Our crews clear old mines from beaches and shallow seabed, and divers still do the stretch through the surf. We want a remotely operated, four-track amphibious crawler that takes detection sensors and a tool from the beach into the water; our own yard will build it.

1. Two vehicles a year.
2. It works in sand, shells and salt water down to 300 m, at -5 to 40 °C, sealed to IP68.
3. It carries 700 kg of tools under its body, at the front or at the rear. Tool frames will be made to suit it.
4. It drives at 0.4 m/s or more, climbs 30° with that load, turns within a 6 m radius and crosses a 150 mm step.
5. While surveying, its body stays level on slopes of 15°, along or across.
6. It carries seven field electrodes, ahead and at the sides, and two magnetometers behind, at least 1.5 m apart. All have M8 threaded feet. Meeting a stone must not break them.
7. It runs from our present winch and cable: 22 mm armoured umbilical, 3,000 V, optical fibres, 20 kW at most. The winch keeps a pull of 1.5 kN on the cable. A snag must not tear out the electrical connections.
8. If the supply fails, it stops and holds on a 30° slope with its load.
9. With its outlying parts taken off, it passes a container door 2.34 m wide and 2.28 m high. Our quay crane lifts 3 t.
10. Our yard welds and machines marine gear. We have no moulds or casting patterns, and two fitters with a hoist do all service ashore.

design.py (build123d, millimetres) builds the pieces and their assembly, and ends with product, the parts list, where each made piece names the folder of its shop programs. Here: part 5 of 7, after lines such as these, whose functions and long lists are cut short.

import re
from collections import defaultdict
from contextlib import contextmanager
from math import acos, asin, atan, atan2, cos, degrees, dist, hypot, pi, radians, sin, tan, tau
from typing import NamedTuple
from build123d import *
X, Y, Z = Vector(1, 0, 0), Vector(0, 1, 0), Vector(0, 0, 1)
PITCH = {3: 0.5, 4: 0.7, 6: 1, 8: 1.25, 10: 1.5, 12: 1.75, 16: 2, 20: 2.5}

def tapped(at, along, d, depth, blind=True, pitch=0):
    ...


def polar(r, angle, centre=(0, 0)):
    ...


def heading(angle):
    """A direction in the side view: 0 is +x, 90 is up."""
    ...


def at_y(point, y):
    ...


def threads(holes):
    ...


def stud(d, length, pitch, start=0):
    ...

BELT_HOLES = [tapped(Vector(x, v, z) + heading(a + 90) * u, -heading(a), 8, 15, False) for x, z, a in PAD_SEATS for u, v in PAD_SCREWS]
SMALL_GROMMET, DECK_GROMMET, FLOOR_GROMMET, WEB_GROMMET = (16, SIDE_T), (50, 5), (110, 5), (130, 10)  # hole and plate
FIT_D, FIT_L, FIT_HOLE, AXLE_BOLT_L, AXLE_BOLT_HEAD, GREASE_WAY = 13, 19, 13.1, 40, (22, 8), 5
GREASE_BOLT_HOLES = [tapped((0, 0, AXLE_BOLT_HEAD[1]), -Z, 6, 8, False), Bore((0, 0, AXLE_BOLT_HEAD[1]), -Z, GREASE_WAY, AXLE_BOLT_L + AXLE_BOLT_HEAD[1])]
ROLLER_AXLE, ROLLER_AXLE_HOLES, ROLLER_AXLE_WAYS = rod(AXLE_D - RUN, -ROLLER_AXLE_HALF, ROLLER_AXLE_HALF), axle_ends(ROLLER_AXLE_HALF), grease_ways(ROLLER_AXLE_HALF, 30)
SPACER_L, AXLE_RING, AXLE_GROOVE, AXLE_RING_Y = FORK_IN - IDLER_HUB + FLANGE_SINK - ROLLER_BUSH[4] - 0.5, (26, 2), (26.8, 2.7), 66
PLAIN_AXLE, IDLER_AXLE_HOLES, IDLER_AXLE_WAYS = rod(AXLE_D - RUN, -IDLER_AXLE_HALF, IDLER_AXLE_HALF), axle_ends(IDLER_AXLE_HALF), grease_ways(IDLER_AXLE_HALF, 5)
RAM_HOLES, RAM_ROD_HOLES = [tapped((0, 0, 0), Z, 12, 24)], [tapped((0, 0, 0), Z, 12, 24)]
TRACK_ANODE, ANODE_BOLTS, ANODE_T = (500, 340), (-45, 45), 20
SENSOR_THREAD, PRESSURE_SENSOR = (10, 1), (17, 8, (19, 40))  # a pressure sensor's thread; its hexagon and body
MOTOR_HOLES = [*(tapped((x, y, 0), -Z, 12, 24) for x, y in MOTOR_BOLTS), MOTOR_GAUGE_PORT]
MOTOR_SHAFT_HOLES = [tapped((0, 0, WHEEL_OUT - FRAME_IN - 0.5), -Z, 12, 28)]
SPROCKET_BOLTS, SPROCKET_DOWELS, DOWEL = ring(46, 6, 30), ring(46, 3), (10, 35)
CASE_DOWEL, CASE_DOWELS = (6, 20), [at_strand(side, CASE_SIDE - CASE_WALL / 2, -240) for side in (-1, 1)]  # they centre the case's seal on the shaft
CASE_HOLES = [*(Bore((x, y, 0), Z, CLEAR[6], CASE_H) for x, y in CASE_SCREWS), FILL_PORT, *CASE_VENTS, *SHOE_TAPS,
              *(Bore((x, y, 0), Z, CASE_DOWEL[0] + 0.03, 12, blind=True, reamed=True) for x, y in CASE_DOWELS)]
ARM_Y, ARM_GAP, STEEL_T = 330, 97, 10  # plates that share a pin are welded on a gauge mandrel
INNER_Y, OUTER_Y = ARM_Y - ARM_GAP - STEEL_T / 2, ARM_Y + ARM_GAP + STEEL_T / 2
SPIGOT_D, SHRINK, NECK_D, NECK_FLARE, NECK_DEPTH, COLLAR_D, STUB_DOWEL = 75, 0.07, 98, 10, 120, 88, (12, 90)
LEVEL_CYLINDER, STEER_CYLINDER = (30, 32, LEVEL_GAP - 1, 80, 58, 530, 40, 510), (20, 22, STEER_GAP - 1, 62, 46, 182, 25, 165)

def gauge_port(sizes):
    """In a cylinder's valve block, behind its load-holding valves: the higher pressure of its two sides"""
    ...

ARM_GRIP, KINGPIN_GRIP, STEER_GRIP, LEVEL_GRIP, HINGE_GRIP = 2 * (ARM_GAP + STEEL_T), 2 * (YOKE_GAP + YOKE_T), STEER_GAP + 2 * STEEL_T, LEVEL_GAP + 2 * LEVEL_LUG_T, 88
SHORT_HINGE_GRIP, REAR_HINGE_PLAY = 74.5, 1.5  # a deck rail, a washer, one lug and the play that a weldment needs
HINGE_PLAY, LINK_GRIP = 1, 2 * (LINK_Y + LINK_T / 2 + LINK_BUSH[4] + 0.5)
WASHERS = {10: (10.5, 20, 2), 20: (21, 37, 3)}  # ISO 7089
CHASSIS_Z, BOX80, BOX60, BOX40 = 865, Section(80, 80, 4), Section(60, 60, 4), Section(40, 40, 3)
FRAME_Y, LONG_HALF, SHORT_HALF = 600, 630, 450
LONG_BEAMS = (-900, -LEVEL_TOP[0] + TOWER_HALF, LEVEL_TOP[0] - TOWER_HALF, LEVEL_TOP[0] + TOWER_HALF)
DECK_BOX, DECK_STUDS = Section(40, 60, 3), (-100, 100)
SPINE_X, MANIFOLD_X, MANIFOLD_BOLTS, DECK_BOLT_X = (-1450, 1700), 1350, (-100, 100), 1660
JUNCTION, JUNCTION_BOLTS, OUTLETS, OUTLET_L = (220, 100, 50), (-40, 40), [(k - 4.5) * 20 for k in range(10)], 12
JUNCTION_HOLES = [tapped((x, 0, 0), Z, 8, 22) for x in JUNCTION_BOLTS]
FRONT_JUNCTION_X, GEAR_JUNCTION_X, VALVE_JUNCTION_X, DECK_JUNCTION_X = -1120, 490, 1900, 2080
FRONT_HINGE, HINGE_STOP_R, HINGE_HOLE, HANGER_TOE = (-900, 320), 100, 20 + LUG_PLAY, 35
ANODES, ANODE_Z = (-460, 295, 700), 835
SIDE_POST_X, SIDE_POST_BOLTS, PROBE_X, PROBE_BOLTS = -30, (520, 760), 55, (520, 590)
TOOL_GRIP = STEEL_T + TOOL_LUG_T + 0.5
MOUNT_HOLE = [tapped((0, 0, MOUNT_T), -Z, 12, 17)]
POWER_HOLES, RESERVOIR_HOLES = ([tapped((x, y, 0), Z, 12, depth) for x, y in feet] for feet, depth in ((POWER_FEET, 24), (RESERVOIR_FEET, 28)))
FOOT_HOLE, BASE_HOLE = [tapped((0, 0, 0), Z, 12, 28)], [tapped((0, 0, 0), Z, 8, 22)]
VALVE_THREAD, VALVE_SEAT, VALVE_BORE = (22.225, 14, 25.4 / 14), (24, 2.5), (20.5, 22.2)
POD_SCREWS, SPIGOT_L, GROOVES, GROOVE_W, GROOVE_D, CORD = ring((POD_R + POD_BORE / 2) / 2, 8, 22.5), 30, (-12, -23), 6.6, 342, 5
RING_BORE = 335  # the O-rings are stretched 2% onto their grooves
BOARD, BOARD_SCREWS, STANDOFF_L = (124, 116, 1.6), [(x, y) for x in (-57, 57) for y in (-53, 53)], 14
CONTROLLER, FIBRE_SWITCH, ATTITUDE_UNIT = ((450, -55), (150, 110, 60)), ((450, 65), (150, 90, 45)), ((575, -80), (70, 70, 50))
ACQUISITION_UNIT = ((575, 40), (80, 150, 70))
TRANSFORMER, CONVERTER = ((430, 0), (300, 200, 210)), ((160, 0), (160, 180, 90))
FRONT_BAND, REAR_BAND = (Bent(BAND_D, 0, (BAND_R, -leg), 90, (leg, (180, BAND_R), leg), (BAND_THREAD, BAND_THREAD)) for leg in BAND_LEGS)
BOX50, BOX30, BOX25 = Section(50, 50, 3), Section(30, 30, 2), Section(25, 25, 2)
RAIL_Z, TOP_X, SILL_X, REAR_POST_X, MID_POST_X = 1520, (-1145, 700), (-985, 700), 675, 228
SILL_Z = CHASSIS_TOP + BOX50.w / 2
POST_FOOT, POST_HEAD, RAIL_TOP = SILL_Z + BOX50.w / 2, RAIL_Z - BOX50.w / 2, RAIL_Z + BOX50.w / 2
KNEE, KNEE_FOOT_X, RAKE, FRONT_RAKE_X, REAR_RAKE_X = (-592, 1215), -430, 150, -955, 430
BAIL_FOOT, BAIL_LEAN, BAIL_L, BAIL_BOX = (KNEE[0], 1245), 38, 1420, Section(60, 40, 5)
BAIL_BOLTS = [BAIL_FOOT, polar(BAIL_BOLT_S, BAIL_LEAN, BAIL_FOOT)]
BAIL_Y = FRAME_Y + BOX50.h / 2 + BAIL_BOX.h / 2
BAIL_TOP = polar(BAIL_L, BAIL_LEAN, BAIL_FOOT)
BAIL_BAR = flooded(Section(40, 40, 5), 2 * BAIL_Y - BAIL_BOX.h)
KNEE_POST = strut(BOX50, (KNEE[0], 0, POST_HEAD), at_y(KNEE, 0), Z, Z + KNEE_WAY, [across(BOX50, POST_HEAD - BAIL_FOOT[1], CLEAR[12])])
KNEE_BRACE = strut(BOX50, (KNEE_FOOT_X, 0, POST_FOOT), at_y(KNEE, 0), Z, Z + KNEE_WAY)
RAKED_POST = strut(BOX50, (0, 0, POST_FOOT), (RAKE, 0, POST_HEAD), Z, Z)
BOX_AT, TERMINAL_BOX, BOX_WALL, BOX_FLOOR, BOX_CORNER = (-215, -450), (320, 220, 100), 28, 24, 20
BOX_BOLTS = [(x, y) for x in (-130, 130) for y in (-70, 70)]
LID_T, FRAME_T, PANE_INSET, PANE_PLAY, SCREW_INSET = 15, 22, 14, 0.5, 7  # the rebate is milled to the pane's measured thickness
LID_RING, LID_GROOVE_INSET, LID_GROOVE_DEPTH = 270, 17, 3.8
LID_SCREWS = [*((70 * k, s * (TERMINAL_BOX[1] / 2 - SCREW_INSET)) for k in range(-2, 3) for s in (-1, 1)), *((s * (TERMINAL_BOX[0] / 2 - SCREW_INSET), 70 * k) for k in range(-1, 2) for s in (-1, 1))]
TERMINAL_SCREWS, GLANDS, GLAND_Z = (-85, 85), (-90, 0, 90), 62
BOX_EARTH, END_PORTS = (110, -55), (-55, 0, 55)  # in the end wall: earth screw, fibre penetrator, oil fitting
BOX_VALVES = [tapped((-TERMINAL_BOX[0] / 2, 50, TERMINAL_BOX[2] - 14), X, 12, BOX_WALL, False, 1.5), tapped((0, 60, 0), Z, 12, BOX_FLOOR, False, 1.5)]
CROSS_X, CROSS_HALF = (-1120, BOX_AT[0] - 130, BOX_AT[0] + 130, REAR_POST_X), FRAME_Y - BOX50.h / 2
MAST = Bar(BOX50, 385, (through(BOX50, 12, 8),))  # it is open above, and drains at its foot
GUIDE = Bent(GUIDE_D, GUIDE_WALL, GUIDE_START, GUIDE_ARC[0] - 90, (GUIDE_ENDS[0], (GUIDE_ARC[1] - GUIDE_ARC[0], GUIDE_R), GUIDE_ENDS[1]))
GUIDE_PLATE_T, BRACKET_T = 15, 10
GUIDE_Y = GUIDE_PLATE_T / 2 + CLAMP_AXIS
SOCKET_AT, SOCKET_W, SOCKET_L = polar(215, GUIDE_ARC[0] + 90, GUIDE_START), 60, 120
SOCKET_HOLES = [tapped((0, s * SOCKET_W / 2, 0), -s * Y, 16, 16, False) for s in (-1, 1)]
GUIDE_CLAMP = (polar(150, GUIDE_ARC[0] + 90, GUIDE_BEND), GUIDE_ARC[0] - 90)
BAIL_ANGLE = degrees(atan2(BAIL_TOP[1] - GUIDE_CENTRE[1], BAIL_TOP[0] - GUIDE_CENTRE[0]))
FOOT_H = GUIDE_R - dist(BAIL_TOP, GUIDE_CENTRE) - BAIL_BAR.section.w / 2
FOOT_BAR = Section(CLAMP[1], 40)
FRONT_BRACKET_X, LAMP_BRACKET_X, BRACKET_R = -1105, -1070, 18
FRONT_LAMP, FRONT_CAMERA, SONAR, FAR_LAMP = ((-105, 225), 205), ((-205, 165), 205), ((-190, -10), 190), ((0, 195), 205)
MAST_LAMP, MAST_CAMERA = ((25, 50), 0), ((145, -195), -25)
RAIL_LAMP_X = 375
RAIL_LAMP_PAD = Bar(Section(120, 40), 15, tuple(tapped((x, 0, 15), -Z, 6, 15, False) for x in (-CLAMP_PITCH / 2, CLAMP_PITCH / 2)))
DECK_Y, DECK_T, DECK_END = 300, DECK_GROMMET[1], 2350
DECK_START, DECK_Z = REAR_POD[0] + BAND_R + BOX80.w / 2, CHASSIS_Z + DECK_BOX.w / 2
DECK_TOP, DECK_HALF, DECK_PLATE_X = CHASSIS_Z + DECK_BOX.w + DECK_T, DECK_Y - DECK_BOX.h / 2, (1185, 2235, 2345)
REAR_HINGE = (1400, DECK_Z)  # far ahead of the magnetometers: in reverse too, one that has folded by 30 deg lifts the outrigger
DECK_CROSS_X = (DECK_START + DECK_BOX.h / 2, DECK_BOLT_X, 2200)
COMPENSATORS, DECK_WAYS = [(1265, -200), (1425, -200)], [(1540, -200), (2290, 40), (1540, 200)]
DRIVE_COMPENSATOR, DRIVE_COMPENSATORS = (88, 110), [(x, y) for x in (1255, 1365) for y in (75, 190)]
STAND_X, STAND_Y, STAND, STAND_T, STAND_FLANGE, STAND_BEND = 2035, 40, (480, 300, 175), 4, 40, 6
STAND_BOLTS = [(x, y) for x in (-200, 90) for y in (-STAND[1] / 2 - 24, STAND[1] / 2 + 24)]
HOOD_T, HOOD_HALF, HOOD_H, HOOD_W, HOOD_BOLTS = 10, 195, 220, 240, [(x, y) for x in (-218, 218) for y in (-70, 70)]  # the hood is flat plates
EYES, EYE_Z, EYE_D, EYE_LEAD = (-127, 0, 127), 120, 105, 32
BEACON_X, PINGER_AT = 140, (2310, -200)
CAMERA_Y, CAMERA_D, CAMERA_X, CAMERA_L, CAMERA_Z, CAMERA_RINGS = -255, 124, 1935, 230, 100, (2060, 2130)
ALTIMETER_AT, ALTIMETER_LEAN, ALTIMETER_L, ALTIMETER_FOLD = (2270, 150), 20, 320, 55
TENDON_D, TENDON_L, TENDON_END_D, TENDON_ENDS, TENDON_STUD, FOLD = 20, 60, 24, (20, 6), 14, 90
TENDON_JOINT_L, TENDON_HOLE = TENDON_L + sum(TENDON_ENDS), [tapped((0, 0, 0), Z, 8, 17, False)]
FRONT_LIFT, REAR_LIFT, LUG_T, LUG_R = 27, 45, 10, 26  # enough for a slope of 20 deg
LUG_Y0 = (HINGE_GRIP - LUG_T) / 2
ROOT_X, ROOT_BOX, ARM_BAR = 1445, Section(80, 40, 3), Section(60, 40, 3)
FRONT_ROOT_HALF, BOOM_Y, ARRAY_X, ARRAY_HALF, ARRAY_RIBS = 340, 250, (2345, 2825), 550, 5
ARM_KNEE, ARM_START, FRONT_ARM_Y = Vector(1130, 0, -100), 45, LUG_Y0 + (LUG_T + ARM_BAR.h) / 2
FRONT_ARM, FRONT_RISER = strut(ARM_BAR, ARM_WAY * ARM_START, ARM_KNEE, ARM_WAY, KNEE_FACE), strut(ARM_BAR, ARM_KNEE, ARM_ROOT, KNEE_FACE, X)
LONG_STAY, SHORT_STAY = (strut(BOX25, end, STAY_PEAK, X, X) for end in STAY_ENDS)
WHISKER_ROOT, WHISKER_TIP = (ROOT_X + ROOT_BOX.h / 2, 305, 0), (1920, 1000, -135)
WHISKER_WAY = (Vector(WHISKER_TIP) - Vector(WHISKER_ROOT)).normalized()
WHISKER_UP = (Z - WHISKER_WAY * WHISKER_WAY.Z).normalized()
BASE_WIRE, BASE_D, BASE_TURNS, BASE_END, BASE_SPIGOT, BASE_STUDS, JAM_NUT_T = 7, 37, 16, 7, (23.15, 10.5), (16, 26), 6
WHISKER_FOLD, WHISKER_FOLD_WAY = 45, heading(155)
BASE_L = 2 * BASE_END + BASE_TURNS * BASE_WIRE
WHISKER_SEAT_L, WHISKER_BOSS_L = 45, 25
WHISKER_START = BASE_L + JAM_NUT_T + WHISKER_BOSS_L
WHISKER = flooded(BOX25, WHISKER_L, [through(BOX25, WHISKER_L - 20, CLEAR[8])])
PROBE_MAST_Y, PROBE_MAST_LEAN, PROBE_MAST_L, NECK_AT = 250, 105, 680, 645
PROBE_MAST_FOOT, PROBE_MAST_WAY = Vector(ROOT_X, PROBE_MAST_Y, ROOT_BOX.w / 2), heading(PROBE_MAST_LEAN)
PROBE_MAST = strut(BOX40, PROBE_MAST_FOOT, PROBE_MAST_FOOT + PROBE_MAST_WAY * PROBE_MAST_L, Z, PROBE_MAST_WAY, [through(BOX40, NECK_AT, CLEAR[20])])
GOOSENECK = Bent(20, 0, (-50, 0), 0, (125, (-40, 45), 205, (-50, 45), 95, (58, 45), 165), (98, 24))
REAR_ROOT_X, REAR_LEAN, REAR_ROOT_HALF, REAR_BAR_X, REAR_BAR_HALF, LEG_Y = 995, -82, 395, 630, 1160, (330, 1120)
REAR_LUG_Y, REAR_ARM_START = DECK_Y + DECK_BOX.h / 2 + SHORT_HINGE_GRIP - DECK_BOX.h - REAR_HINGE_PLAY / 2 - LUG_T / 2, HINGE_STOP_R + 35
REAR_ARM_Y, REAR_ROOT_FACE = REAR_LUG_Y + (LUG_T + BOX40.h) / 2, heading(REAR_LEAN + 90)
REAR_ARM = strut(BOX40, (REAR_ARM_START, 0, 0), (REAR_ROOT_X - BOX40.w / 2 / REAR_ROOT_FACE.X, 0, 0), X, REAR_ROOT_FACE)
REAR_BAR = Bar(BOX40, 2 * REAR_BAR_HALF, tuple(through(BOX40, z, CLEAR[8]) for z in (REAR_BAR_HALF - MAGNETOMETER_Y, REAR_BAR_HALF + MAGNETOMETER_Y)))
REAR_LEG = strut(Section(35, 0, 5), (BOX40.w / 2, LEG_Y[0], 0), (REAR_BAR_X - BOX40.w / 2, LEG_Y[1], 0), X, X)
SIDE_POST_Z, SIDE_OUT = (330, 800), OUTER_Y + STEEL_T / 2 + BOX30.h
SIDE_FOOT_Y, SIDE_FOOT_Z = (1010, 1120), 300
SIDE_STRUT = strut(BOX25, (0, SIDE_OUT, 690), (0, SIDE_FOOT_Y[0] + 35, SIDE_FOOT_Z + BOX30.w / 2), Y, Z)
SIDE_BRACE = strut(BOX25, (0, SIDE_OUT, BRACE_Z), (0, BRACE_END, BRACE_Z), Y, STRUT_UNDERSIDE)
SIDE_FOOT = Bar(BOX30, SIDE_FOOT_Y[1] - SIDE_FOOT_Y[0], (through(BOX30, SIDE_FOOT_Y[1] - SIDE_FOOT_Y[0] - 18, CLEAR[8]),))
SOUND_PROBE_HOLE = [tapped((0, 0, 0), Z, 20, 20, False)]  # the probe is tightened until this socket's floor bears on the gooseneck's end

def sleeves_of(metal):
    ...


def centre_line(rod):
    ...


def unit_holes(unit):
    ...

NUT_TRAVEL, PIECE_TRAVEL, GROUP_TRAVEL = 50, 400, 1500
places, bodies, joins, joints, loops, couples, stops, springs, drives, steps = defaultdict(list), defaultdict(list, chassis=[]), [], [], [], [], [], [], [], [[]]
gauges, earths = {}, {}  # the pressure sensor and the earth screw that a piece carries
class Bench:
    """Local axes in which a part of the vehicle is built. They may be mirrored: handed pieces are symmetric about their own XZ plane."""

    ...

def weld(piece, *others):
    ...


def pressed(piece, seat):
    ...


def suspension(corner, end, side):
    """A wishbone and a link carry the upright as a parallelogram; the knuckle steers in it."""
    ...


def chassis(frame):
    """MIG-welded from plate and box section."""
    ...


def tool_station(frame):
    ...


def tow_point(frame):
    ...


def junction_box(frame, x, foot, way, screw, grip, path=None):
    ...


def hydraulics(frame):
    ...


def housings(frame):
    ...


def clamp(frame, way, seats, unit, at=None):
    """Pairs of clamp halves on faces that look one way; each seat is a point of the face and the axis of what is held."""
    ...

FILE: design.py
def upper_frame(frame):
    """TIG-welded aluminium box section."""
    mast_top = (REAR_POST_X + BOX50.w / 2, -FRAME_Y, RAIL_TOP + MAST.length)
    front, far, pad = (FRONT_BRACKET_X, -FRAME_Y, RAIL_TOP), (LAMP_BRACKET_X, FRAME_Y, RAIL_TOP), (RAIL_LAMP_X, -FRAME_Y, RAIL_TOP)
    frame.put("Armour socket", at_y(SOCKET_AT, GUIDE_Y), Z, heading(GUIDE.angle), heading(GUIDE.angle - 90))
    for way in (Y, -Y):
        frame.screw("Thread-locked bolt M16x25", [Vector(at_y(SOCKET_AT, GUIDE_Y)) + way * (SOCKET_W / 2 + STEEL_T)], way)
    with frame.group("upper frame", Z):
        crosses = [frame.put("Cross rail", (CROSS_X[1], -CROSS_HALF, RAIL_Z), Z, Y, Z)]
        rails = []
        for s in (-1, 1):
            side = frame.on(at=(0, s * FRAME_Y, 0))
            rail = weld(side.put("Top rail", (TOP_X[0], 0, RAIL_Z), s * Y, X, Z), *crosses)
            posts = [side.put("Post", (x, 0, POST_FOOT), s * Y, Z, X) for x in (MID_POST_X, REAR_POST_X)]
            posts += [side.on(at=(x, 0, 0), x=lean * X).put("Raked post", RAKED_POST.spot[0], s * Y, *RAKED_POST.spot[1:]) for x, lean in ((FRONT_RAKE_X, -1), (REAR_RAKE_X, 1))]
            knee, brace = (side.put(name, bar.spot[0], s * Y, *bar.spot[1:]) for name, bar in (("Knee post", KNEE_POST), ("Knee brace", KNEE_BRACE)))
            rails.append(weld(rail, *posts, weld(knee, brace)))
            weld(side.put("Sill", (SILL_X[0], 0, SILL_Z), -Z, X, Z), *posts, brace)
        crosses += [weld(frame.put("Cross rail", (x, -CROSS_HALF, RAIL_Z), Z, Y, Z), *rails) for x in (CROSS_X[2], CROSS_X[0], CROSS_X[3])]
        weld(frame.put("Guide plate", (0, 0, 0), Z), *crosses[:2])
        mast = weld(frame.put("Mast", (REAR_POST_X, -FRAME_Y, RAIL_TOP), Z, Z, X), rails[0])
        weld(mast, frame.put("Mast lamp plate", mast_top, X), frame.put("Mast camera plate", mast_top, X))
        weld(rails[0], frame.put("Front bracket", front, Z), frame.put("Lamp pad", pad, Z))
        weld(rails[1], frame.put("Lamp bracket", far, Z))
    for s in (-1, 1):
        frame.through_bolt(12, 150, [(x, s * FRAME_Y, POST_FOOT) for x in LONG_BEAMS], Z, BOX50.w + BOX80.w, [Z * 155, s * Y * 500])

    box = frame.on(at=(*BOX_AT, POST_HEAD), y=-Y, z=-Z)
    rim_z = TERMINAL_BOX[2]
    with box.group("termination box", [Z * 30, Y * 700]):
        box.put("Termination box", (0, 0, 0), Z)
        box.put("Terminal strip", (0, 0, BOX_FLOOR), Z)
        box.screw("Thread-locked screw M6x16", [(x, 0, BOX_FLOOR + 8) for x in TERMINAL_SCREWS], Z)
        box.screw("Penetrator", [(x, -TERMINAL_BOX[1] / 2, GLAND_Z) for x in GLANDS], -Y)
        earths["box floor"], = box.screw("Earth screw M6x10", [(*BOX_EARTH, BOX_FLOOR)], Z)
        earths["box wall"], _, _ = (box.screw(name, [(TERMINAL_BOX[0] / 2, y, GLAND_Z)], X)[0] for name, y in zip(("Earth screw M6x10", "Penetrator", "Port fitting"), END_PORTS))
        for hole in BOX_VALVES:
            box.screw("Oil valve", [hole.at], -hole.along)
        box.put("Lid O-ring", (0, 0, rim_z - LID_GROOVE_DEPTH + CORD / 2), Z)
        box.put("Box lid", (0, 0, rim_z + LID_T / 2), Z, Y, X)
        box.put("Lid frame", (0, 0, rim_z), Z)
        box.screw("Thread-locked screw M6x35", [(x, y, rim_z + FRAME_T) for x, y in LID_SCREWS], Z)
    box.screw("Thread-locked bolt M8x60", [(x, y, -BOX50.w) for x, y in BOX_BOLTS], -Z)

    lean, radial = heading(BAIL_LEAN), heading(BAIL_ANGLE)
    foot = Vector(at_y(BAIL_TOP, 0)) + radial * BAIL_BAR.section.w / 2
    with frame.group("bail", Z):
        bar = frame.put("Bail bar", at_y(BAIL_TOP, -BAIL_BAR.length / 2), Z, Y, radial)
        for s in (-1, 1):
            weld(frame.put("Bail leg", Vector(at_y(BAIL_FOOT, s * BAIL_Y)) - lean * 35, s * Y, lean, heading(BAIL_LEAN + 90)), bar)
        weld(frame.put("Clamp foot", foot + Y * (GUIDE_PLATE_T - FOOT_BAR.h) / 2, radial, radial, heading(BAIL_ANGLE - 90)), bar)
    for s in (-1, 1):
        frame.through_bolt(12, 110, [at_y(p, s * (BAIL_Y + BAIL_BOX.h / 2)) for p in BAIL_BOLTS], s * Y, BAIL_BOX.h + BOX50.h)
    seats = [(at_y(GUIDE_CLAMP[0], GUIDE_PLATE_T / 2), heading(GUIDE_CLAMP[1])), (foot + radial * FOOT_H + Y * GUIDE_PLATE_T / 2, heading(BAIL_ANGLE - 90))]
    clamp(frame, Y, seats, "Umbilical guide", (0, GUIDE_Y, 0))
    line = centre_line(GUIDE)
    for name, end, way in (("Guide bush", line @ 0, -(line % 0)), ("Bend stiffener", line @ 1, line % 1)):
        pressed(frame.put(name, end + Y * GUIDE_Y, way, way, Y, travel=60), "Umbilical guide-1")

    for origin, ((x, z), angle), way, unit in ((front, FRONT_LAMP, Y, "Lamp"), (front, FRONT_CAMERA, -Y, "Camera"), (front, SONAR, Y, "Sonar"), (far, FAR_LAMP, -Y, "Lamp"),
                                               (mast_top, MAST_LAMP, -Y, "Lamp"), (mast_top, MAST_CAMERA, -Y, "Camera")):
        clamp(frame, way, [(Vector(origin) + Vector(x, 0, z) + way * BRACKET_T / 2, heading(angle))], unit)
    clamp(frame, Z, [(Vector(pad) + Z * RAIL_LAMP_PAD.length, -Y)], "Lamp")


def rear_deck(frame):
    under = DECK_TOP - DECK_T
    stand = frame.on(at=(STAND_X, STAND_Y, DECK_TOP))
    hood = stand.on(at=(0, 0, STAND[2] + HOOD_T))
    arm = heading(-90 - ALTIMETER_LEAN)
    with frame.group("rear deck", Z):
        plate = frame.put("Deck plate", (0, 0, DECK_TOP - DECK_T / 2), Z, Y, X)
        crosses = [weld(frame.put("Deck cross member", (x, -DECK_HALF, DECK_Z), -Z, Y, Z), plate) for x in DECK_CROSS_X]
        for s in (-1, 1):
            weld(frame.put("Deck rail", (DECK_START, s * DECK_Y, DECK_Z), s * Y, X, Z), plate, *crosses)
        frame.grommets("Deck grommet", [(*p, DECK_TOP - DECK_T / 2) for p in DECK_WAYS], Z, plate)
        leg, foot = tendon(frame, "altimeter", Vector(*ALTIMETER_AT, under), -Z, DECK_T, ALTIMETER_FOLD)
        leg.put("Altimeter arm", foot, -Z, arm, heading(-ALTIMETER_LEAN))
        leg.screw("Altimeter", [foot + arm * ALTIMETER_L], arm)
        cans = [*COMPENSATORS, PINGER_AT, *DRIVE_COMPENSATORS]
        for name, at in zip(("Large compensator", "Small compensator", "Pinger", *["Drive compensator"] * len(DRIVE_COMPENSATORS)), cans):
            frame.put(name, (*at, DECK_TOP), Z)
        frame.screw("Thread-locked bolt M8x20", [(*at, under) for at in cans], -Z)
        junction_box(frame, VALVE_JUNCTION_X, under, -Z, "Thread-locked bolt M8x20", DECK_T)
        junction_box(frame, DECK_JUNCTION_X, DECK_TOP, Z, "Thread-locked bolt M8x20", DECK_T)
        frame.put_all("Camera ring", [(x, CAMERA_Y, DECK_TOP + CAMERA_Z) for x in CAMERA_RINGS], Z, Z, Y)
        frame.screw("Thread-locked bolt M8x25", [(x, CAMERA_Y, under) for x in CAMERA_RINGS], -Z)
        frame.step([frame.copy(name, (CAMERA_X, CAMERA_Y, DECK_TOP + CAMERA_Z - 0.2), X) for name in ("Survey camera", "Survey camera bezel")], -X)
        frame.screw("Set screw M8x16", [(x, CAMERA_Y, DECK_TOP + CAMERA_Z - 0.2 + CAMERA_D / 2 + 16) for x in CAMERA_RINGS], Z)
        with stand.group("sensor cluster", Z):
            base = hood.put("Hood base", (0, 0, -HOOD_T / 2), Z, Y, X)
            faces = [weld(hood.put(name, (0, s * (HOOD_W - HOOD_T) / 2, 0), Z), base) for name, s in (("Hood front", -1), ("Hood back", 1))]
            weld(hood.put("Hood roof", (0, 0, HOOD_H + HOOD_T / 2), Z, Y, X), *faces)
            hood.put("Beacon", (BEACON_X, 0, HOOD_H + HOOD_T), Z)
            hood.screw("Thread-locked bolt M8x25", [(BEACON_X, 0, HOOD_H)], -Z)
            stand.put("Sensor stand", (0, 0, 0), -Z)
            hood.through_bolt(8, 25, [(x, y, 0) for x, y in HOOD_BOLTS], Z, HOOD_T + STAND_T)
            hood.screw("Deck camera", [(x, HOOD_W / 2 - HOOD_T, EYE_Z) for x in EYES], -Y)
            hood.screw("Thread-locked bolt M12x30", [(x, HOOD_W / 2, EYE_Z) for x in EYES], Y)
        stand.through_bolt(8, 20, [(x, y, STAND_T) for x, y in STAND_BOLTS], Z, STAND_T + DECK_T)
    frame.through_bolt(12, 140, [(DECK_BOLT_X, 0, under)], Z, DECK_BOX.w + BOX80.w)
    for y in DECK_STUDS:
        frame.through_bolt(12, 160, [(DECK_START - BOX80.w, y, DECK_Z)], -X, BOX80.w + DECK_BOX.h, nut_path=[X * 40, -Z * 60, Y * 8 * y])


def tendon(bench, name, at, way, grip, fold=FOLD):
    """A tendon joint, drawn up by a bolt through what it hangs from."""
    tip = bench.joint(name, name, at + way * (TENDON_ENDS[0] + TENDON_L / 2), bench.way(way).cross(X).normalized(), (-fold, fold), flexes=f"Tendon-{len(places['Tendon']) + 1}")
    bench.step([bench.copy("Tendon socket", at, way), bench.copy("Tendon", at, way), tip.copy("Tendon stud", at, way)], way, 100)
    bench.screw(f"Thread-locked bolt M8x{grip + 15}", [at - way * grip], -way)
    return tip, at + way * TENDON_JOINT_L


def hang(bench, name, points, way, grip):
    """Sensors under a bar."""
    for p in points:
        tip, foot = tendon(bench, f"{name.lower()} {len(places[name]) + 1}", Vector(p) + way * grip / 2, way, grip)
        tip.put(name, foot, way, way, travel=NUT_TRAVEL)


def whisker(wing, name, root):
    weld(wing.put("Whisker seat", WHISKER_ROOT, X, WHISKER_WAY), root)
    base = wing.on(at=Vector(WHISKER_ROOT) + WHISKER_WAY * WHISKER_SEAT_L, x=WHISKER_UP, y=WHISKER_WAY.cross(WHISKER_UP), z=WHISKER_WAY)
    coil, inside = f"Whisker base coil-{len(places['Whisker base coil']) + 1}", WHISKER_WAY.cross(WHISKER_FOLD_WAY).cross(WHISKER_WAY).normalized()
    pivot = Vector(WHISKER_ROOT) + WHISKER_WAY * (WHISKER_SEAT_L + BASE_L / 2) + inside * (BASE_D - BASE_WIRE) / 2
    wing.joint(name, name, pivot, wing.way(WHISKER_WAY).cross(wing.way(inside)), (0, WHISKER_FOLD), flexes=coil)
    tip = base.on(name)
    springs.append({"copy": coil, "from": base(0, 0, BASE_END), "to": tip(0, 0, BASE_L - BASE_END)})
    base.step([base.copy("Whisker base foot"), base.copy("Whisker base coil"), tip.copy("Whisker base head", (0, 0, BASE_L), -Z)], Z, NUT_TRAVEL)
    tip.screw("Jam nut M12", [(0, 0, BASE_L)], Z)
    with tip.group(name, Z, NUT_TRAVEL):
        weld(tip.put("Whisker boss", (0, 0, BASE_L + JAM_NUT_T), Z), tip.put("Whisker", (0, 0, WHISKER_START), Z))
    hang(tip, "Short electrode", [(0, 0, WHISKER_START + WHISKER.holes[0].at[2])], -X, BOX25.w)


def outrigger_hinge(frame, name, hinge, stop, lift, axis, lug, pin, grip, heads, washers, way_in):
    """It rests on stop pins, and rising ground lifts it. For transport its pins are drawn."""
    frame.joint(name, name, at_y(hinge, 0), axis, (0, lift), holds_by="load")
    frame.put_all("Washer M20", [at_y(hinge, y) for y in washers], -Z, Y, travel=NUT_TRAVEL)
    for y, way in heads:
        for point in (hinge, stop):
            stop_pin, = frame.shoulder_pin(pin, 16, [at_y(point, y)], way, grip, [way * (grip + 30), *way_in])
    stops.extend({"joint": name, "at": a, "between": [lug, stop_pin]} for a in (0, lift))


def gooseneck_axes(front):
    return front.on(at=PROBE_MAST_FOOT + PROBE_MAST_WAY * NECK_AT, x=heading(PROBE_MAST_LEAN - 90), z=PROBE_MAST_WAY)


def rear_axes(frame, side=1):
    """From the rear outrigger's root bar, x down its legs."""
    return frame.on("rear outrigger", (REAR_HINGE[0] + REAR_ROOT_X, 0, REAR_HINGE[1]), heading(REAR_LEAN), side * Y, REAR_ROOT_FACE)


def outriggers(frame):
    front = frame.on("front outrigger", at_y(FRONT_HINGE, 0), -X)
    with front.group("front outrigger", X):
        root, lugs = front.put("Front root bar", (ROOT_X, -FRONT_ROOT_HALF, 0), Z, Y, Z), []
        for s in (-1, 1):
            side = front.on(at=(0, s * FRONT_ARM_Y, 0))
            riser, arm = (side.put(name, bar.spot[0], s * Y, *bar.spot[1:]) for name, bar in (("Front riser", FRONT_RISER), ("Front arm", FRONT_ARM)))
            weld(riser, root, arm)
            lugs.append(weld(front.put("Front hinge lug", (0, s * LUG_Y0, 0), Z), arm))
        booms = [weld(front.put("Boom", (ROOT_X + ROOT_BOX.h / 2, s * BOOM_Y, 0), X, X, Z), root) for s in (-1, 1)]
        back = weld(front.put("Array bar", (ARRAY_X[0], -ARRAY_HALF, 0), X, Y, Z), *booms)
        stays = [weld(front.put(name, bar.spot[0], Z, *bar.spot[1:]), foot) for name, bar, foot in (("Long stay", LONG_STAY, root), ("Short stay", SHORT_STAY, back))]
        weld(*stays)
        rib_y = [(ARRAY_HALF - BOX30.w / 2) * (2 * k / (ARRAY_RIBS - 1) - 1) for k in range(ARRAY_RIBS)]
        ribs = [weld(front.put("Array rib", (ARRAY_X[0] + BOX30.w / 2, y, 0), X, X, Z), back) for y in rib_y]
        weld(front.put("Array bar", (ARRAY_X[1], -ARRAY_HALF, 0), X, Y, Z), *ribs)
        for name, s in (("left whisker", -1), ("right whisker", 1)):
            whisker(front.on(y=s * Y), name, root)
        hang(front, "Long electrode", [(sum(ARRAY_X) / 2, y, 0) for y in rib_y[::2]], -Z, BOX30.w)
        weld(front.put("Probe mast", PROBE_MAST.spot[0], Z, *PROBE_MAST.spot[1:]), root)
        neck, line = gooseneck_axes(front), centre_line(GOOSENECK)
        with neck.group("gooseneck", X):
            neck.put("Gooseneck", (0, 0, 0), X)
            neck.put("Lock nut M20", X * BOX40.w / 2, -X, X, travel=120)
            neck.screw("Sound probe", [line @ 1 - (line % 1) * SOUND_PROBE_HOLE[0].depth], line % 1)
        neck.screw("Lock nut M20", [-X * BOX40.w / 2], -X)
    washer, grip = WASHERS[20][2], HINGE_GRIP + HINGE_PLAY
    outrigger_hinge(frame, "front outrigger", FRONT_HINGE, polar(HINGE_STOP_R, 90, FRONT_HINGE), FRONT_LIFT, Y, lugs[0], "Hinge pin", grip, [(grip / 2, Y)],
                    [BOX60.h / 2, -BOX60.h / 2 - washer], [-Z * 500])

    arms = frame.on("rear outrigger", at_y(REAR_HINGE, 0))
    rear = rear_axes(frame)
    with frame.group("rear outrigger", [X * 1200]):
        root, lugs = rear.put("Rear root bar", (0, -REAR_ROOT_HALF, 0), Z, Y, X), []
        for s in (-1, 1):
            arm = weld(arms.on(at=(0, s * REAR_ARM_Y, 0)).put("Rear arm", REAR_ARM.spot[0], -X, *REAR_ARM.spot[1:]), root)
            weld(arms.put("Lashing eye", (0, s * REAR_ARM_Y, 0), -Z), arm)
            lugs.append(weld(arms.put("Rear hinge lug", (0, s * REAR_LUG_Y, 0), Z), arm))
        legs = [weld(rear.on(y=s * Y).put("Rear leg", REAR_LEG.spot[0], X, *REAR_LEG.spot[1:]), root) for s in (-1, 1)]
        weld(rear.put("Rear bar", (REAR_BAR_X, -REAR_BAR_HALF, 0), X, Y, X), *legs)
        ends = [Vector(REAR_BAR_X, h.at[2] - REAR_BAR_HALF, 0) for h in REAR_BAR.holes]
        hang(rear, "Magnetometer", ends, X, BOX40.w)
    rail = DECK_Y + DECK_BOX.h / 2
    outrigger_hinge(frame, "rear outrigger", REAR_HINGE, polar(HINGE_STOP_R, 0, REAR_HINGE), REAR_LIFT, -Y, lugs[-1], "Short hinge pin", SHORT_HINGE_GRIP,
                    [(-DECK_HALF, Y), (DECK_HALF, -Y)], [rail, -rail - washer], [-Z * 60, X * 250, -Z * 700])


def flank(frame, side):
    """Anodes, and an electrode arm that reaches out between the tracks."""
    wall, face = frame.on(y=side * Y), OUTER_Y + STEEL_T / 2
    wall.put_all("Anode", [(x, face + ANODE_T / 2, ANODE_Z) for x in ANODES], Y)
    wall.screw("Thread-locked bolt M10x30", [(x + b, face + ANODE_T, ANODE_Z) for x in ANODES for b in ANODE_BOLTS], Y)
    wall.put("Depth probe", (PROBE_X, face, sum(PROBE_BOLTS) / 2), Y, Y, Z)
    wall.screw("Thread-locked bolt M10x20", [(PROBE_X, face + 10, z) for z in PROBE_BOLTS], Y)
    arm = wall.on(at=(SIDE_POST_X, 0, 0))
    with arm.group(f"{'left' if side < 0 else 'right'} side arm", Y):
        post = arm.put("Side post", (0, SIDE_OUT - BOX30.h / 2, SIDE_POST_Z[0]), Y)
        main = weld(arm.put("Side strut", SIDE_STRUT.spot[0], Y, *SIDE_STRUT.spot[1:]), post)
        weld(arm.put("Side brace", SIDE_BRACE.spot[0], -Z, *SIDE_BRACE.spot[1:]), post, main)
        weld(arm.put("Side foot", (0, SIDE_FOOT_Y[0], SIDE_FOOT_Z), -Z, Y, Z), main)
        hang(arm, "Side electrode", [(0, SIDE_FOOT_Y[0] + SIDE_FOOT.holes[0].at[2], SIDE_FOOT_Z)], -Z, BOX30.w)
    arm.screw("Thread-locked bolt M10x40", [(0, SIDE_OUT, z) for z in SIDE_POST_BOLTS], Y)


CORNERS = {"front left": (-1, -1), "front right": (-1, 1), "rear left": (1, -1), "rear right": (1, 1)}


def lay_out():
    frame = Bench("chassis")
    chassis(frame)
    tool_station(frame)
    tow_point(frame)
    for corner, (end, side) in CORNERS.items():
        suspension(corner, end, side)
    hydraulics(frame)
    rear_deck(frame)
    housings(frame)
    for side in (-1, 1):
        flank(frame, side)
    upper_frame(frame)
    outriggers(frame)


def made(material, finish, *names, **words):
    return {name: {"folder": name.lower().replace(" ", "_"), "material": material, "finish": finish, **words} for name in names}


def bought(what, finish, grams, *names, **words):
    return {name: {"bought": what, "finish": finish, "grams": grams, **words} for name in names}


def fastener(name):
    """Catalogue screws and nuts, in A4 stainless. Earth screws bear on bare metal; the lid's are locked by a dry patch, since liquid crazes acrylic."""
    kind, _, size = name.rpartition(" ")
    standard = {"Bolt": "ISO4017", "Thread-locked bolt": "ISO4017", "Earth bolt": "ISO4017", "Screw": "ISO4762", "Thread-locked screw": "ISO4762", "Earth screw": "ISO4762",
                "Lock nut": "ISO7040", "Jam nut": "ISO4035", "Set screw": "ISO4026", "Washer": "ISO7089"}[kind]
    return {"bought": f"{standard} {size}", "material": STAINLESS, "finish": "stainless steel"}


def bent_threads(rod):
    line = centre_line(rod)
    return [{"male": True, "d": rod.d, "pitch": PITCH[rod.d], "from": list(line @ k), "to": list(line @ k + (line % k) * (1 - 2 * k) * length)} for k, length in enumerate(rod.threads)]


ALUMINIUM, SHEET_ALUMINIUM, STEEL, STAINLESS, ACETAL = "aluminium 6061-T6", "aluminium 5052-H32", "structural steel S355", "stainless steel 316", "acetal (POM)"
BARE, CHASSIS_GREY, BLACK = "anodised aluminium", "#3c3d40 paint", "black plastic"
DUPLEX = "stainless steel 1.4462"  # it yields at 450 MPa, 316 at 205
TENDON_JOINT = "polyurethane tendon joint 20 x 84, with M8 socket and stud"
SPRING_BASE = "stainless aerial spring base 37 x 126, close-wound 7 wire, with two M12 studs"
PIECES = {
    **made("aluminium 6063-T6", "#cdc3a6 paint", "Grouser pad"),
    **made(ALUMINIUM, "#b4b3ac paint", "Outer plate", "Inner plate", "Doubler", "Fork plate", "Fork bridge", "Ram bulkhead", "Pivot housing", "Bearing housing", "Blind bearing housing"),
    **made(ALUMINIUM, "#a3232e paint", "Chain case", threads=threads(CASE_HOLES)),
    **made(ALUMINIUM, "#f0ebe4 paint", "Speed wheel"),
    **made(ACETAL, BLACK, "Roller", "Idler", "Tool spacer", "Chain shoe", "Front saddle", "Rear saddle", "Tray runner"),
    **made(ACETAL, "white plastic", "Camera ring"),
    **made("phosphor bronze", "bronze", "Roller bush"),
    **made(STAINLESS, "stainless steel", "Roller axle", threads=threads(ROLLER_AXLE_HOLES)),
    **made(STAINLESS, "stainless steel", "Idler axle", threads=threads(IDLER_AXLE_HOLES)),
    **made(STAINLESS, "stainless steel", "Idler spacer", "Thrust washer", "End cap", "Rock cap", "Sprocket", "Wheel hub", "Pin cap"),
    **made(STAINLESS, "stainless steel", "Axle bolt", threads=stud(12, AXLE_BOLT_L - FIT_L - 1, PITCH[12], -FIT_L - 1)),
    **made(STAINLESS, "stainless steel", "Grease bolt", threads=[*stud(12, AXLE_BOLT_L - FIT_L - 1, PITCH[12], -FIT_L - 1), *threads(GREASE_BOLT_HOLES)]),
    **made("alloy steel 42CrMo4", "blackened steel", "Large chain wheel", "Small chain wheel"),
    **made(STAINLESS, "stainless steel", "Stop peg", "Drive shaft", "Stub axle", "Kingpin"),
    **made(DUPLEX, "stainless steel", "Wishbone pin"),
    **made(STAINLESS, "stainless steel", "Link pin", threads=stud(20, 25, PITCH[20], LINK_GRIP + 30)),
    **made(STAINLESS, "stainless steel", "Tool pin", threads=stud(20, 25, PITCH[20], TOOL_GRIP + 30)),
    **made(DUPLEX, "stainless steel", "Clevis pin", threads=stud(16, 20, PITCH[16], STEER_GRIP + 24)),
    **made(STAINLESS, "stainless steel", "Hinge pin", threads=stud(16, 20, PITCH[16], HINGE_GRIP + HINGE_PLAY + 24)),
    **made(STAINLESS, "stainless steel", "Short hinge pin", threads=stud(16, 20, PITCH[16], SHORT_HINGE_GRIP + 24)),
    **made(DUPLEX, "stainless steel", "Cylinder pin", threads=stud(20, 25, PITCH[20], LEVEL_GRIP + 30)),
    **made(STAINLESS, "stainless steel", "Front band", threads=bent_threads(FRONT_BAND)),
    **made(STAINLESS, "stainless steel", "Rear band", threads=bent_threads(REAR_BAND)),
    **made(STAINLESS, "stainless steel", "Gooseneck", threads=bent_threads(GOOSENECK)),
    **made(STEEL, CHASSIS_GREY, "Wishbone beam", "Wishbone cheek", "Heel plate", "Heel bar", "Wishbone boss", "Wishbone end plate", "Lug pad", "Cylinder lug", "Parallel link", "Link batten", "Outer cheek", "Inner cheek",
           "Kingpin yoke", "Upright web", "Anchor lug", "Keeper", "Steering lever", "Knuckle", "Stop plate", "Centre web", "Side web",
           "Spine", "Long beam", "Short beam", "Tail beam", "Nose beam", "Housing bearer", "Hanger", "Outer chassis plate", "Inner chassis plate", "Tower plate", "Tower tie", "Socket plate", "Floor plate",
           *sleeves_of("Steel")),
    **made(ALUMINIUM, BARE, "Seal carrier", "Front bow leg", "Rear bow leg", "Bow bar", "Short post", "Long post", "Manifold", "Cable plate", "Top rail", "Sill", "Post", "Raked post", "Knee post", "Knee brace", "Cross rail", "Mast", "Lamp pad", "Guide plate",
           "Front bracket", "Lamp bracket", "Mast lamp plate", "Mast camera plate", "Bail leg", "Bail bar", "Clamp foot", "Deck plate", "Deck rail", "Deck cross member", "Altimeter arm", "Hood base", "Hood front", "Hood back", "Hood roof",
           "Rear arm", "Rear root bar", "Rear leg", "Rear bar", "Rear hinge lug", "Lashing eye", "Side post", "Side strut", "Side brace", "Side foot", *sleeves_of("Aluminium")),
    **made(ALUMINIUM, "#8f9496 paint", "Housing tube"),
    **made(STEEL, "#b4b3ac paint", "Tow beam"),
    **made(ALUMINIUM, "#c3c7cb paint", "Blind cap", "Connector cap"),
    **made(SHEET_ALUMINIUM, BARE, "Control tray", "Power tray"),
    **made(SHEET_ALUMINIUM, "#30353c paint", "Sensor stand"),
    **made(ALUMINIUM, "#23466e paint", "Termination box", "Lid frame"),
    **made("acrylic", "clear", "Box lid"),
    **made("rubber NBR", "black rubber", "Case gasket"),
    **made(ALUMINIUM, "#f4501e paint", "Umbilical guide"),
    **made(ALUMINIUM, "#5a74c0 paint", "Array bar", "Array rib", "Long stay", "Short stay"),
    **made(ALUMINIUM, "#a9bba8 paint", "Front root bar", "Front hinge lug", "Front arm", "Front riser", "Boom", "Whisker", "Whisker seat", "Whisker boss"),
    **made(ALUMINIUM, "#26282c paint", "Probe mast"),
    **made("FR4", "green", "Valve driver board"),
    **bought("endless rubber track belt 200 x 90 x 47 with steel cores, guide lugs and M8 inserts", "black rubber", 42000, "Belt", material="rubber NR", threads=threads(BELT_HOLES)),
    **bought("roller chain 16B-1, 62 links, 60 kN, straight side plates", "steel", 4200, "Chain"),
    **bought("subsea radial-piston hydraulic motor 180 cc, 250 bar, with counterbalance valves, 900 N m brake and speed encoder", CHASSIS_GREY, 27000, "Track motor", threads=threads(MOTOR_HOLES)),
    **bought("subsea radial-piston hydraulic motor 180 cc, 250 bar, with counterbalance valves, 900 N m brake and speed encoder", "stainless steel", 1000, "Motor shaft", threads=threads(MOTOR_SHAFT_HOLES)),
    **bought("spherical roller bearing 22210, 50 x 90 x 23, clearance C3", "steel", 300, "Bearing outer ring", "Bearing inner ring"),
    **bought("half of a mechanical face seal, type DF, 82 x 100 x 22: lapped Ni-hard ring in an NBR cone", "steel", 130, "Shaft face seal half"),
    **bought("half of a mechanical face seal, type DF, 104 x 125 x 18: lapped Ni-hard ring in an NBR cone", "steel", 160, "Hub face seal half"),
    **bought("shaft seal DIN 3760 A 30 x 40 x 7, stainless spring", "black rubber", 7, "Lip seal", material="rubber NBR"),
    **bought("V-ring seal VA-45", "black rubber", 5, "V-ring", material="rubber NBR"),
    **bought("flanged self-lubricating bronze bush 30 x 36 x 15", "bronze", 55, "Link bush", material="phosphor bronze"),
    **bought("flanged self-lubricating bronze bush 50 x 60 x 46", "bronze", 430, "Wishbone bush", material="phosphor bronze"),
    **bought("flanged self-lubricating bronze bush 70 x 80 x 50", "bronze", 580, "Rocking bush", material="phosphor bronze"),
    **bought("bonded polyurethane bush 45 x 75 x 60, in stainless sleeves", "stainless steel", 800, "Stop buffer"),
    **bought("polyurethane end bush 50 x 24", "#f4501e rubber", 60, "Guide bush", material="TPU"),
    **bought("polyurethane bend stiffener 60 x 170, for a 22 cable", "#f4501e rubber", 480, "Bend stiffener", material="TPU"),
    **bought("potted armour socket for a 22 umbilical, 60 kN", "stainless steel", 1900, "Armour socket", material=STAINLESS, threads=threads(SOCKET_HOLES)),
    **bought("break-away swivel eye M12, whose pin parts at 4 kN", "stainless steel", 400, "Weak link", material=STAINLESS, threads=threads(FOOT_HOLE)),
    **bought("subsea pull-cord stop switch 24 V, latching, normally closed", BLACK, 200, "Pull-cord switch", threads=threads(BASE_HOLE)),
    **bought(TENDON_JOINT, "stainless steel", 60, "Tendon socket", material=STAINLESS, threads=threads(TENDON_HOLE)),
    **bought(TENDON_JOINT, "black rubber", 23, "Tendon", material="TPU"),
    **bought(TENDON_JOINT, "stainless steel", 27, "Tendon stud", material=STAINLESS, threads=stud(8, TENDON_STUD, PITCH[8], TENDON_JOINT_L + TENDON_STUD)),
    **bought(SPRING_BASE, "stainless steel", 140, "Whisker base foot", material=STAINLESS, threads=stud(12, BASE_STUDS[0], PITCH[12])),
    **bought(SPRING_BASE, "stainless steel", 400, "Whisker base coil", material="stainless spring steel 301"),
    **bought(SPRING_BASE, "stainless steel", 150, "Whisker base head", material=STAINLESS, threads=stud(12, BASE_STUDS[1], PITCH[12])),
    **{name: {"bought": f"grommet {hole} x {plate}", "finish": "black rubber", "material": "rubber EPDM"}
       for name, (hole, plate) in {"Lead grommet": SMALL_GROMMET, "Deck grommet": DECK_GROMMET, "Floor grommet": FLOOR_GROMMET, "Web grommet": WEB_GROMMET}.items()},
    **bought("anti-vibration bobbin 60 x 35, M12 stud and socket in steel end plates", "#202122 paint", 260, "Rubber mount", threads=[*stud(12, 20, PITCH[12]), *threads(MOUNT_HOLE)]),
    **bought("hexagon plug M26x1.5 with seal", "#26282c paint", 110, "Fill plug", threads=stud(26, 9, 1.5)),
    **bought("taper plug DIN 906 M12x1.5", "stainless steel", 7, "Taper plug M12", material=STAINLESS, threads=stud(12, 10, 1.5)),
    **bought("taper plug DIN 906 M8x1", "stainless steel", 3, "Taper plug M8", material=STAINLESS, threads=stud(8, 8, 1)),
    **bought("sealing nut M12, with polyamide ring", "stainless steel", 16, "Sealing nut", material=STAINLESS, threads=threads([tapped((0, 0, 0), Z, 12, 10, False)])),
    **bought("bonded seal washer 12.7 x 19 x 1.5", "stainless steel", 2, "Bonded seal", material=STAINLESS),
    **bought("grease nipple DIN 71412 A M6 A4", "stainless steel", 3, "Grease nipple", material=STAINLESS, threads=stud(6, 5, PITCH[6])),
    **bought("subsea tilt sensor 24 V 1 W, CAN bus", BLACK, 120, "Tilt sensor"),
    **bought("subsea pressure sensor 250 bar, M10x1, 24 V 0.5 W, CAN bus", "stainless steel", 100, "Pressure sensor", threads=stud(SENSOR_THREAD[0], 8, SENSOR_THREAD[1])),
    **bought("inductive speed sensor 24 V, subsea, factor 1: range 4 mm on aluminium", "#d9c9a8 plastic", 60, "Speed sensor"),
    **bought("grease tensioning actuator with gas recoil, 60 stroke", "stainless steel", 3600, "Tension ram", material=STAINLESS, threads=threads(RAM_HOLES)),

    **bought("grease tensioning actuator with gas recoil, 60 stroke", "stainless steel", 700, "Ram rod", material=STAINLESS, threads=threads(RAM_ROD_HOLES)),
    **bought("hydraulic cylinder 70/40 x 290, 200 bar, with spherical eyes, position encoder and load-holding valves", "#55575b paint", 11300, "Levelling cylinder", threads=threads([gauge_port(LEVEL_CYLINDER)])),
    **bought("hydraulic cylinder 70/40 x 290, 200 bar, with spherical eyes, position encoder and load-holding valves", "chrome", 5300, "Levelling rod"),
    **bought("hydraulic cylinder 50/25 x 75, 200 bar, with spherical eyes, position encoder and load-holding valves", "#55575b paint", 3200, "Steering cylinder", threads=threads([gauge_port(STEER_CYLINDER)])),
    **bought("hydraulic cylinder 50/25 x 75, 200 bar, with spherical eyes, position encoder and load-holding valves", "chrome", 750, "Steering rod"),
    **bought("subsea hydraulic power unit, oil-filled motor 3000 V 18 kW, variable pump 48 l/min 200 bar, with electric pressure control, relief valve, cooling jacket and heat switch", "#2b2c2e paint", 135000, "Power unit", threads=threads(POWER_HOLES)),
    **bought("spring-loaded oil reservoir and compensator 16 l, 0.5 bar, filled", "#45474a paint", 28000, "Reservoir", threads=threads(RESERVOIR_HOLES)),
    **bought("pressure filter 10 um, 250 bar", "#2d78b4 paint", 7000, "Oil filter", threads=threads(FOOT_HOLE)),
    **bought("screw-in 4/3 proportional valve, SAE 10-4, two subsea coils 24 V 0.8 A", "stainless steel", 750, "Valve", threads=stud(VALVE_THREAD[0], 12.5, VALVE_THREAD[2])),
    **bought("hose fitting M12x1.5", "stainless steel", 45, "Port fitting", material=STAINLESS, threads=stud(12, 12, 1.5)),
    **bought("hose fitting M12x1.5, taper thread", "stainless steel", 35, "Oil fitting", material=STAINLESS, threads=stud(12, 12, 1.5)),
    **bought("fill and bleed valve M12x1.5, relieves at 1 bar", "stainless steel", 40, "Oil valve", material=STAINLESS, threads=stud(12, 12, 1.5)),
    **bought("hose fitting M20x1.5", "stainless steel", 100, "Gallery fitting", material=STAINLESS, threads=stud(20, 14, 1.5)),
    **bought("port plug M20x1.5, with O-ring", "stainless steel", 60, "Port plug", material=STAINLESS, threads=stud(20, 14, 1.5)),
    **bought("bulkhead connector M26x1.5, 3.3 kV, 3 pins, keyed for high voltage", "#e8b416 plastic", 420, "High-voltage connector", threads=stud(26, 20, 1.5)),
    **bought("wet-mate bulkhead connector M26x1.5, 37 pins, 5 A", "#c8202c plastic", 330, "Coil connector", threads=stud(26, 20, 1.5)),
    **bought("optical bulkhead connector M20x1.5, 4 single-mode fibres", "stainless steel", 190, "Fibre connector", threads=stud(20, 20, 1.5)),
    **bought("wet-mate bulkhead connector M20x1.5, 24 V 40 A, 4 pins, with locking sleeve", "#c8202c plastic", 220, "Power connector", threads=stud(20, 20, 1.5)),
    **bought("wet-mate bulkhead connector M20x1.5, 21 pins", "black rubber", 140, "Signal connector", threads=stud(20, 20, 1.5)),
    **bought("pressure relief and vacuum test valve M20x1.5", "stainless steel", 110, "Vent valve", material=STAINLESS, threads=stud(20, 20, 1.5)),
    **bought("cable penetrator M20x1.5, for 3 kV cores and fibres", "stainless steel", 260, "Penetrator", material=STAINLESS, threads=stud(20, 18, 1.5)),
    **bought("oil-filled junction box, 20 outlets", BLACK, 1400, "Junction box", threads=threads(JUNCTION_HOLES)),
    **bought("terminal strip, 6 ways, 3 kV, with fibre splice tray", "grey plastic", 450, "Terminal strip"),
    **bought("transformer 3000 V to 230 V, 2 kVA, fused", "#4a4f57 paint", 28000, "Transformer", threads=threads(unit_holes(TRANSFORMER))),
    **bought("power supply 230 V to 24 V 40 A, with two fused outputs and insulation monitor", BARE, 3200, "Converter", threads=threads(unit_holes(CONVERTER))),
    **bought("vehicle controller 24 V 15 W, with Ethernet, CAN, four RS-485 ports, fused lamp outputs and leak sensor", BLACK, 900, "Controller", threads=threads(unit_holes(CONTROLLER))),
    **bought("fibre Ethernet switch 24 V 8 W, with powered ports", "#2d5c9a paint", 500, "Fibre switch", threads=threads(unit_holes(FIBRE_SWITCH))),
    **bought("attitude and heading sensor 24 V 2 W", "#d06a1e paint", 300, "Attitude unit", threads=threads(unit_holes(ATTITUDE_UNIT))),
    **bought("Ethernet acquisition unit 24 V 6 W: eight 24-bit electrode amplifiers, two RS-485 ports, switch inputs and a pump output", "#3c3d40 paint", 800, "Acquisition unit", threads=threads(unit_holes(ACQUISITION_UNIT))),
    **bought("pipe clamp half DIN 3015-1, group 7, 60.3", "#0f6b62 plastic", 100, "Clamp half", material="PP"),
    **bought("subsea LED lamp 24 V 40 W", "stainless steel", 700, "Lamp"),
    **bought("subsea camera 24 V 5 W", "#e4e6e8 plastic", 650, "Camera"),
    **bought("scanning sonar 24 V 6 W", BLACK, 750, "Sonar"),
    **bought("subsea stills camera 24 V 10 W", BLACK, 2800, "Deck camera", threads=threads(FOOT_HOLE)),
    **bought("subsea survey camera 24 V 15 W", "#26282c paint", 3000, "Survey camera"),
    **bought("subsea survey camera 24 V 15 W", BARE, 1200, "Survey camera bezel"),
    **bought("oil compensator 0.8 l, 0.5 bar", "#2b2c2e paint", 1900, "Large compensator", threads=threads(BASE_HOLE)),
    **bought("oil compensator 0.4 l, 0.5 bar, with level sensor", "#2b2c2e paint", 1400, "Small compensator", threads=threads(BASE_HOLE)),
    **bought("oil compensator 0.5 l, 0.5 bar, with RS-485 level sensor", "#2b2c2e paint", 1400, "Drive compensator", threads=threads(BASE_HOLE)),
    **bought("acoustic locator pinger, self-contained", "#f4501e plastic", 450, "Pinger", threads=threads(BASE_HOLE)),
    **bought("flashing recovery beacon, self-contained", "#f4501e plastic", 400, "Beacon", threads=threads(BASE_HOLE)),
    **bought("altimeter sensor 24 V 2 W, RS-485", BLACK, 500, "Altimeter", threads=stud(10, 16, PITCH[10])),
    **bought("depth and conductivity sensor 24 V 1 W, RS-485", "white plastic", 400, "Depth probe"),
    **bought("sound velocity sensor 24 V 1 W, RS-485", "#3f5fae plastic", 450, "Sound probe", threads=threads(SOUND_PROBE_HOLE)),
    **bought("silver chloride field electrode, long stem", "#6c7468 plastic", 250, "Long electrode", threads=threads(BASE_HOLE)),
    **bought("silver chloride field electrode, slim", "#a9b0ab plastic", 90, "Side electrode", threads=threads(BASE_HOLE)),
    **bought("silver chloride field electrode, short stem", "#a9b0ab plastic", 50, "Short electrode", threads=threads(BASE_HOLE)),
    **bought("fluxgate magnetometer sensor 24 V 1 W, RS-485", BLACK, 1200, "Magnetometer", threads=threads(BASE_HOLE)),
    **bought("bolt-on zinc anode 1.8 kg", "#85878a paint", 1800, "Anode", material="zinc"),
    "Cap O-ring": {"bought": f"O-ring {RING_BORE} x {CORD}, 70 Shore A", "material": "rubber NBR", "finish": "black rubber"},  # drawn as stretched
    "Lid O-ring": {"bought": f"O-ring {LID_RING} x {CORD}, 70 Shore A", "material": "rubber NBR", "finish": "black rubber"},
    "Axle O-ring": {"bought": f"O-ring {AXLE_RING[0]} x {AXLE_RING[1]}, 70 Shore A", "material": "rubber NBR", "finish": "black rubber"},
    **{name: {"bought": f"ISO2338 {d}x{length}", "material": STAINLESS, "finish": "stainless steel"} for name, (d, length) in {"Dowel": DOWEL, "Case dowel": CASE_DOWEL, "Stub dowel": STUB_DOWEL}.items()},
    "Stand-off": {"bought": f"STANDOFF M3x{STANDOFF_L}"},
    "Thread-locked pad screw": {"bought": "ISO7380 M8x20", "material": STAINLESS, "finish": "stainless steel"},
}


# ---------------------------------------------------------------- Cables and hoses
# 3000 V, 7 A: the umbilical brings it and the fibres from the control van, whose stop button and insulation monitor cut it. The power unit's motor (18 kW) and the
#   transformer (2 kVA) have cores and a contactor each, so the pump stops while the controller runs. The termination box passes the motor's cores to the power unit,
#   the transformer's to the high-voltage connector of the front housing, which takes no other plug, and the fibres to the optical connector of the rear housing.
# Earth: the umbilical's earth core lands on a screw in the termination box, which is strapped to the chassis; both 3000 V cables carry it on,
#   to the motor's own terminal and to a screw in the front housing's cap. Wires of 4 mm2 run from there to the transformer's frame, to the tray's bolt and on to the
#   converter's case, and to the earth pins of both 24 V trunks; the rear trunk's lands on the rear cap's screw, which is strapped to the control tray.
# 230 V, 9 A: from the transformer to the converter.
# 24 V, 40 A: from the converter to the rear housing (boards 10 A, controller, switch, attitude and acquisition units, mast lamps) and to the front junction box (lamps, sonar).
# Each corner has a valve driver board on an RS-485 port of the controller. Its six outputs (0.8 A each) reach the coils of the drive, level and steer valves
#   through the coil connector (36 of 37 pins, with gallery P's sensor) and the valve junction box; its inputs take the cylinders' position encoders, the motor's encoder and the speed sensor
#   through the gear junction box, whose trunk also has the CAN bus from the tilt and pressure sensors to the controller (20 of 21 pins).
# The switch takes the front camera and the sonar (first front trunk), the deck's cameras (deck trunk), the mast camera, the controller and the acquisition unit.
# The acquisition unit takes the seven electrodes, the depth and sound probes and the oil's heat and level switches (second front trunk), and altimeter,
#   magnetometers, the pull-cord switch and the levels of the small compensator and the four drive compensators (deck trunk); its output sets the pump's pressure.
# 200 bar, 48 l/min: pump, filter, gallery P, valves, hoses A and B, gallery T, reservoir. Thirteen pressure sensors on the CAN bus, one on each motor and cylinder and one
#   in gallery P, sense the load: the controller sets the pump 20 bar over the highest actuator that moves, so on level sand 1.5 kW go into the oil, not 11, and lowers
#   a track whose levelling cylinder has lost its load. Once the oil takes 13 kW, it throttles the track valves. The sea cools the oil, and ashore the heat switch has the van open the motor's contactor. Drive pressure lifts a
#   motor's brake; with the supply off the brakes close and the load-holding valves lock the cylinders. Each motor's case drain has its own hose to the reservoir.
# 0.5 bar over the sea: the large compensator feeds the four junction boxes, the small one the termination box. Each final drive has a compensator of its own.
# Hoses and cables are tied to the members that they follow; most ties and the cable lugs are left out
cables = []
RUBBER, BLUE, GREEN, EARTH, RED, ORANGE, ROPE = "black rubber", "#1f6cb8 rubber", "#8fdc78 rubber", "#b5c42a rubber", "#c8202c rubber", "#f4501e rubber", "#e8e2d4 rubber"
LEAD, TRUNK, HOSE, MOTOR_HOSE, MAIN_HOSE = 7, 14, 12, 15, 20
LANE_Z, LANE_STEP, LEAD_LANE = 590, 20, 115  # the hoses' lanes under the spine
SIDE_LANE = FRAME_Y + (BOX50.h + TRUNK) / 2 + 1  # loops that hang as low as a raised track are tied to sill and posts, inboard of its pads


def port(copy, at, out):
    """Where a cable leaves a copy, in the piece's own coordinates."""
    name, _, k = copy.rpartition("-")
    place = Plane(places[name][int(k) - 1])
    return next(body for body, held in bodies.items() if copy in held), place.from_local_coords(at), place.from_local_coords(out) - place.origin


def cable(d, finish, first, *way):
    """From a port by way of points to a port; it runs straight out of each."""
    stations, through = [first, *way], []
    for k, (body, at, *out) in enumerate(stations):
        if out:
            along = out[0] if k < len(way) else -out[0]
        else:
            along = (at - stations[k - 1][1]).normalized() + (stations[k + 1][1] - at).normalized()
        through.append([body, [round(v, 1) for v in at], [round(v, 3) for v in along.normalized()]])
    cables.append({"d": d, "finish": finish, "through": through})


def collar(d, finish, k, length):
    """A locking sleeve or a tie on the last cable, at one of its points."""
    body, at, along = cables[-1]["through"][k]
    cables.append({"d": d, "finish": finish, "through": [[body, [round(p + s * v * length / 2, 1) for p, v in zip(at, along)], along] for s in (-1, 1)]})


def outlet(box, side, k):
    """Boxes 1 and 4 stand on their feet, 2 and 3 hang; outlets count from the front."""
    flip = -1 if box in (2, 3) else 1
    return port(f"Junction box-{box}", (OUTLETS[k], flip * side * (JUNCTION[1] / 2 + OUTLET_L), JUNCTION[2] / 2), flip * side * Y)


def box_end(box, end):
    return port(f"Junction box-{box}", (end * (JUNCTION[0] / 2 + OUTLET_L), 0, JUNCTION[2] / 2), end * X)


def valve_port(side, valve, line):
    return port(f"Port fitting-{12 * (side > 0) + 2 * valve + line + 1}", (0, 0, 30), Z)


def oil_fitting(k):
    return port(f"Oil fitting-{k}", (0, 0, 22), Z)


def cylinder_port(copy, sizes, k):
    _, _, _, d, start, end, _, _ = sizes
    return port(copy, (0, d / 2 + 18, (start + end) / 2 + 14 * (k - 2)), Y)
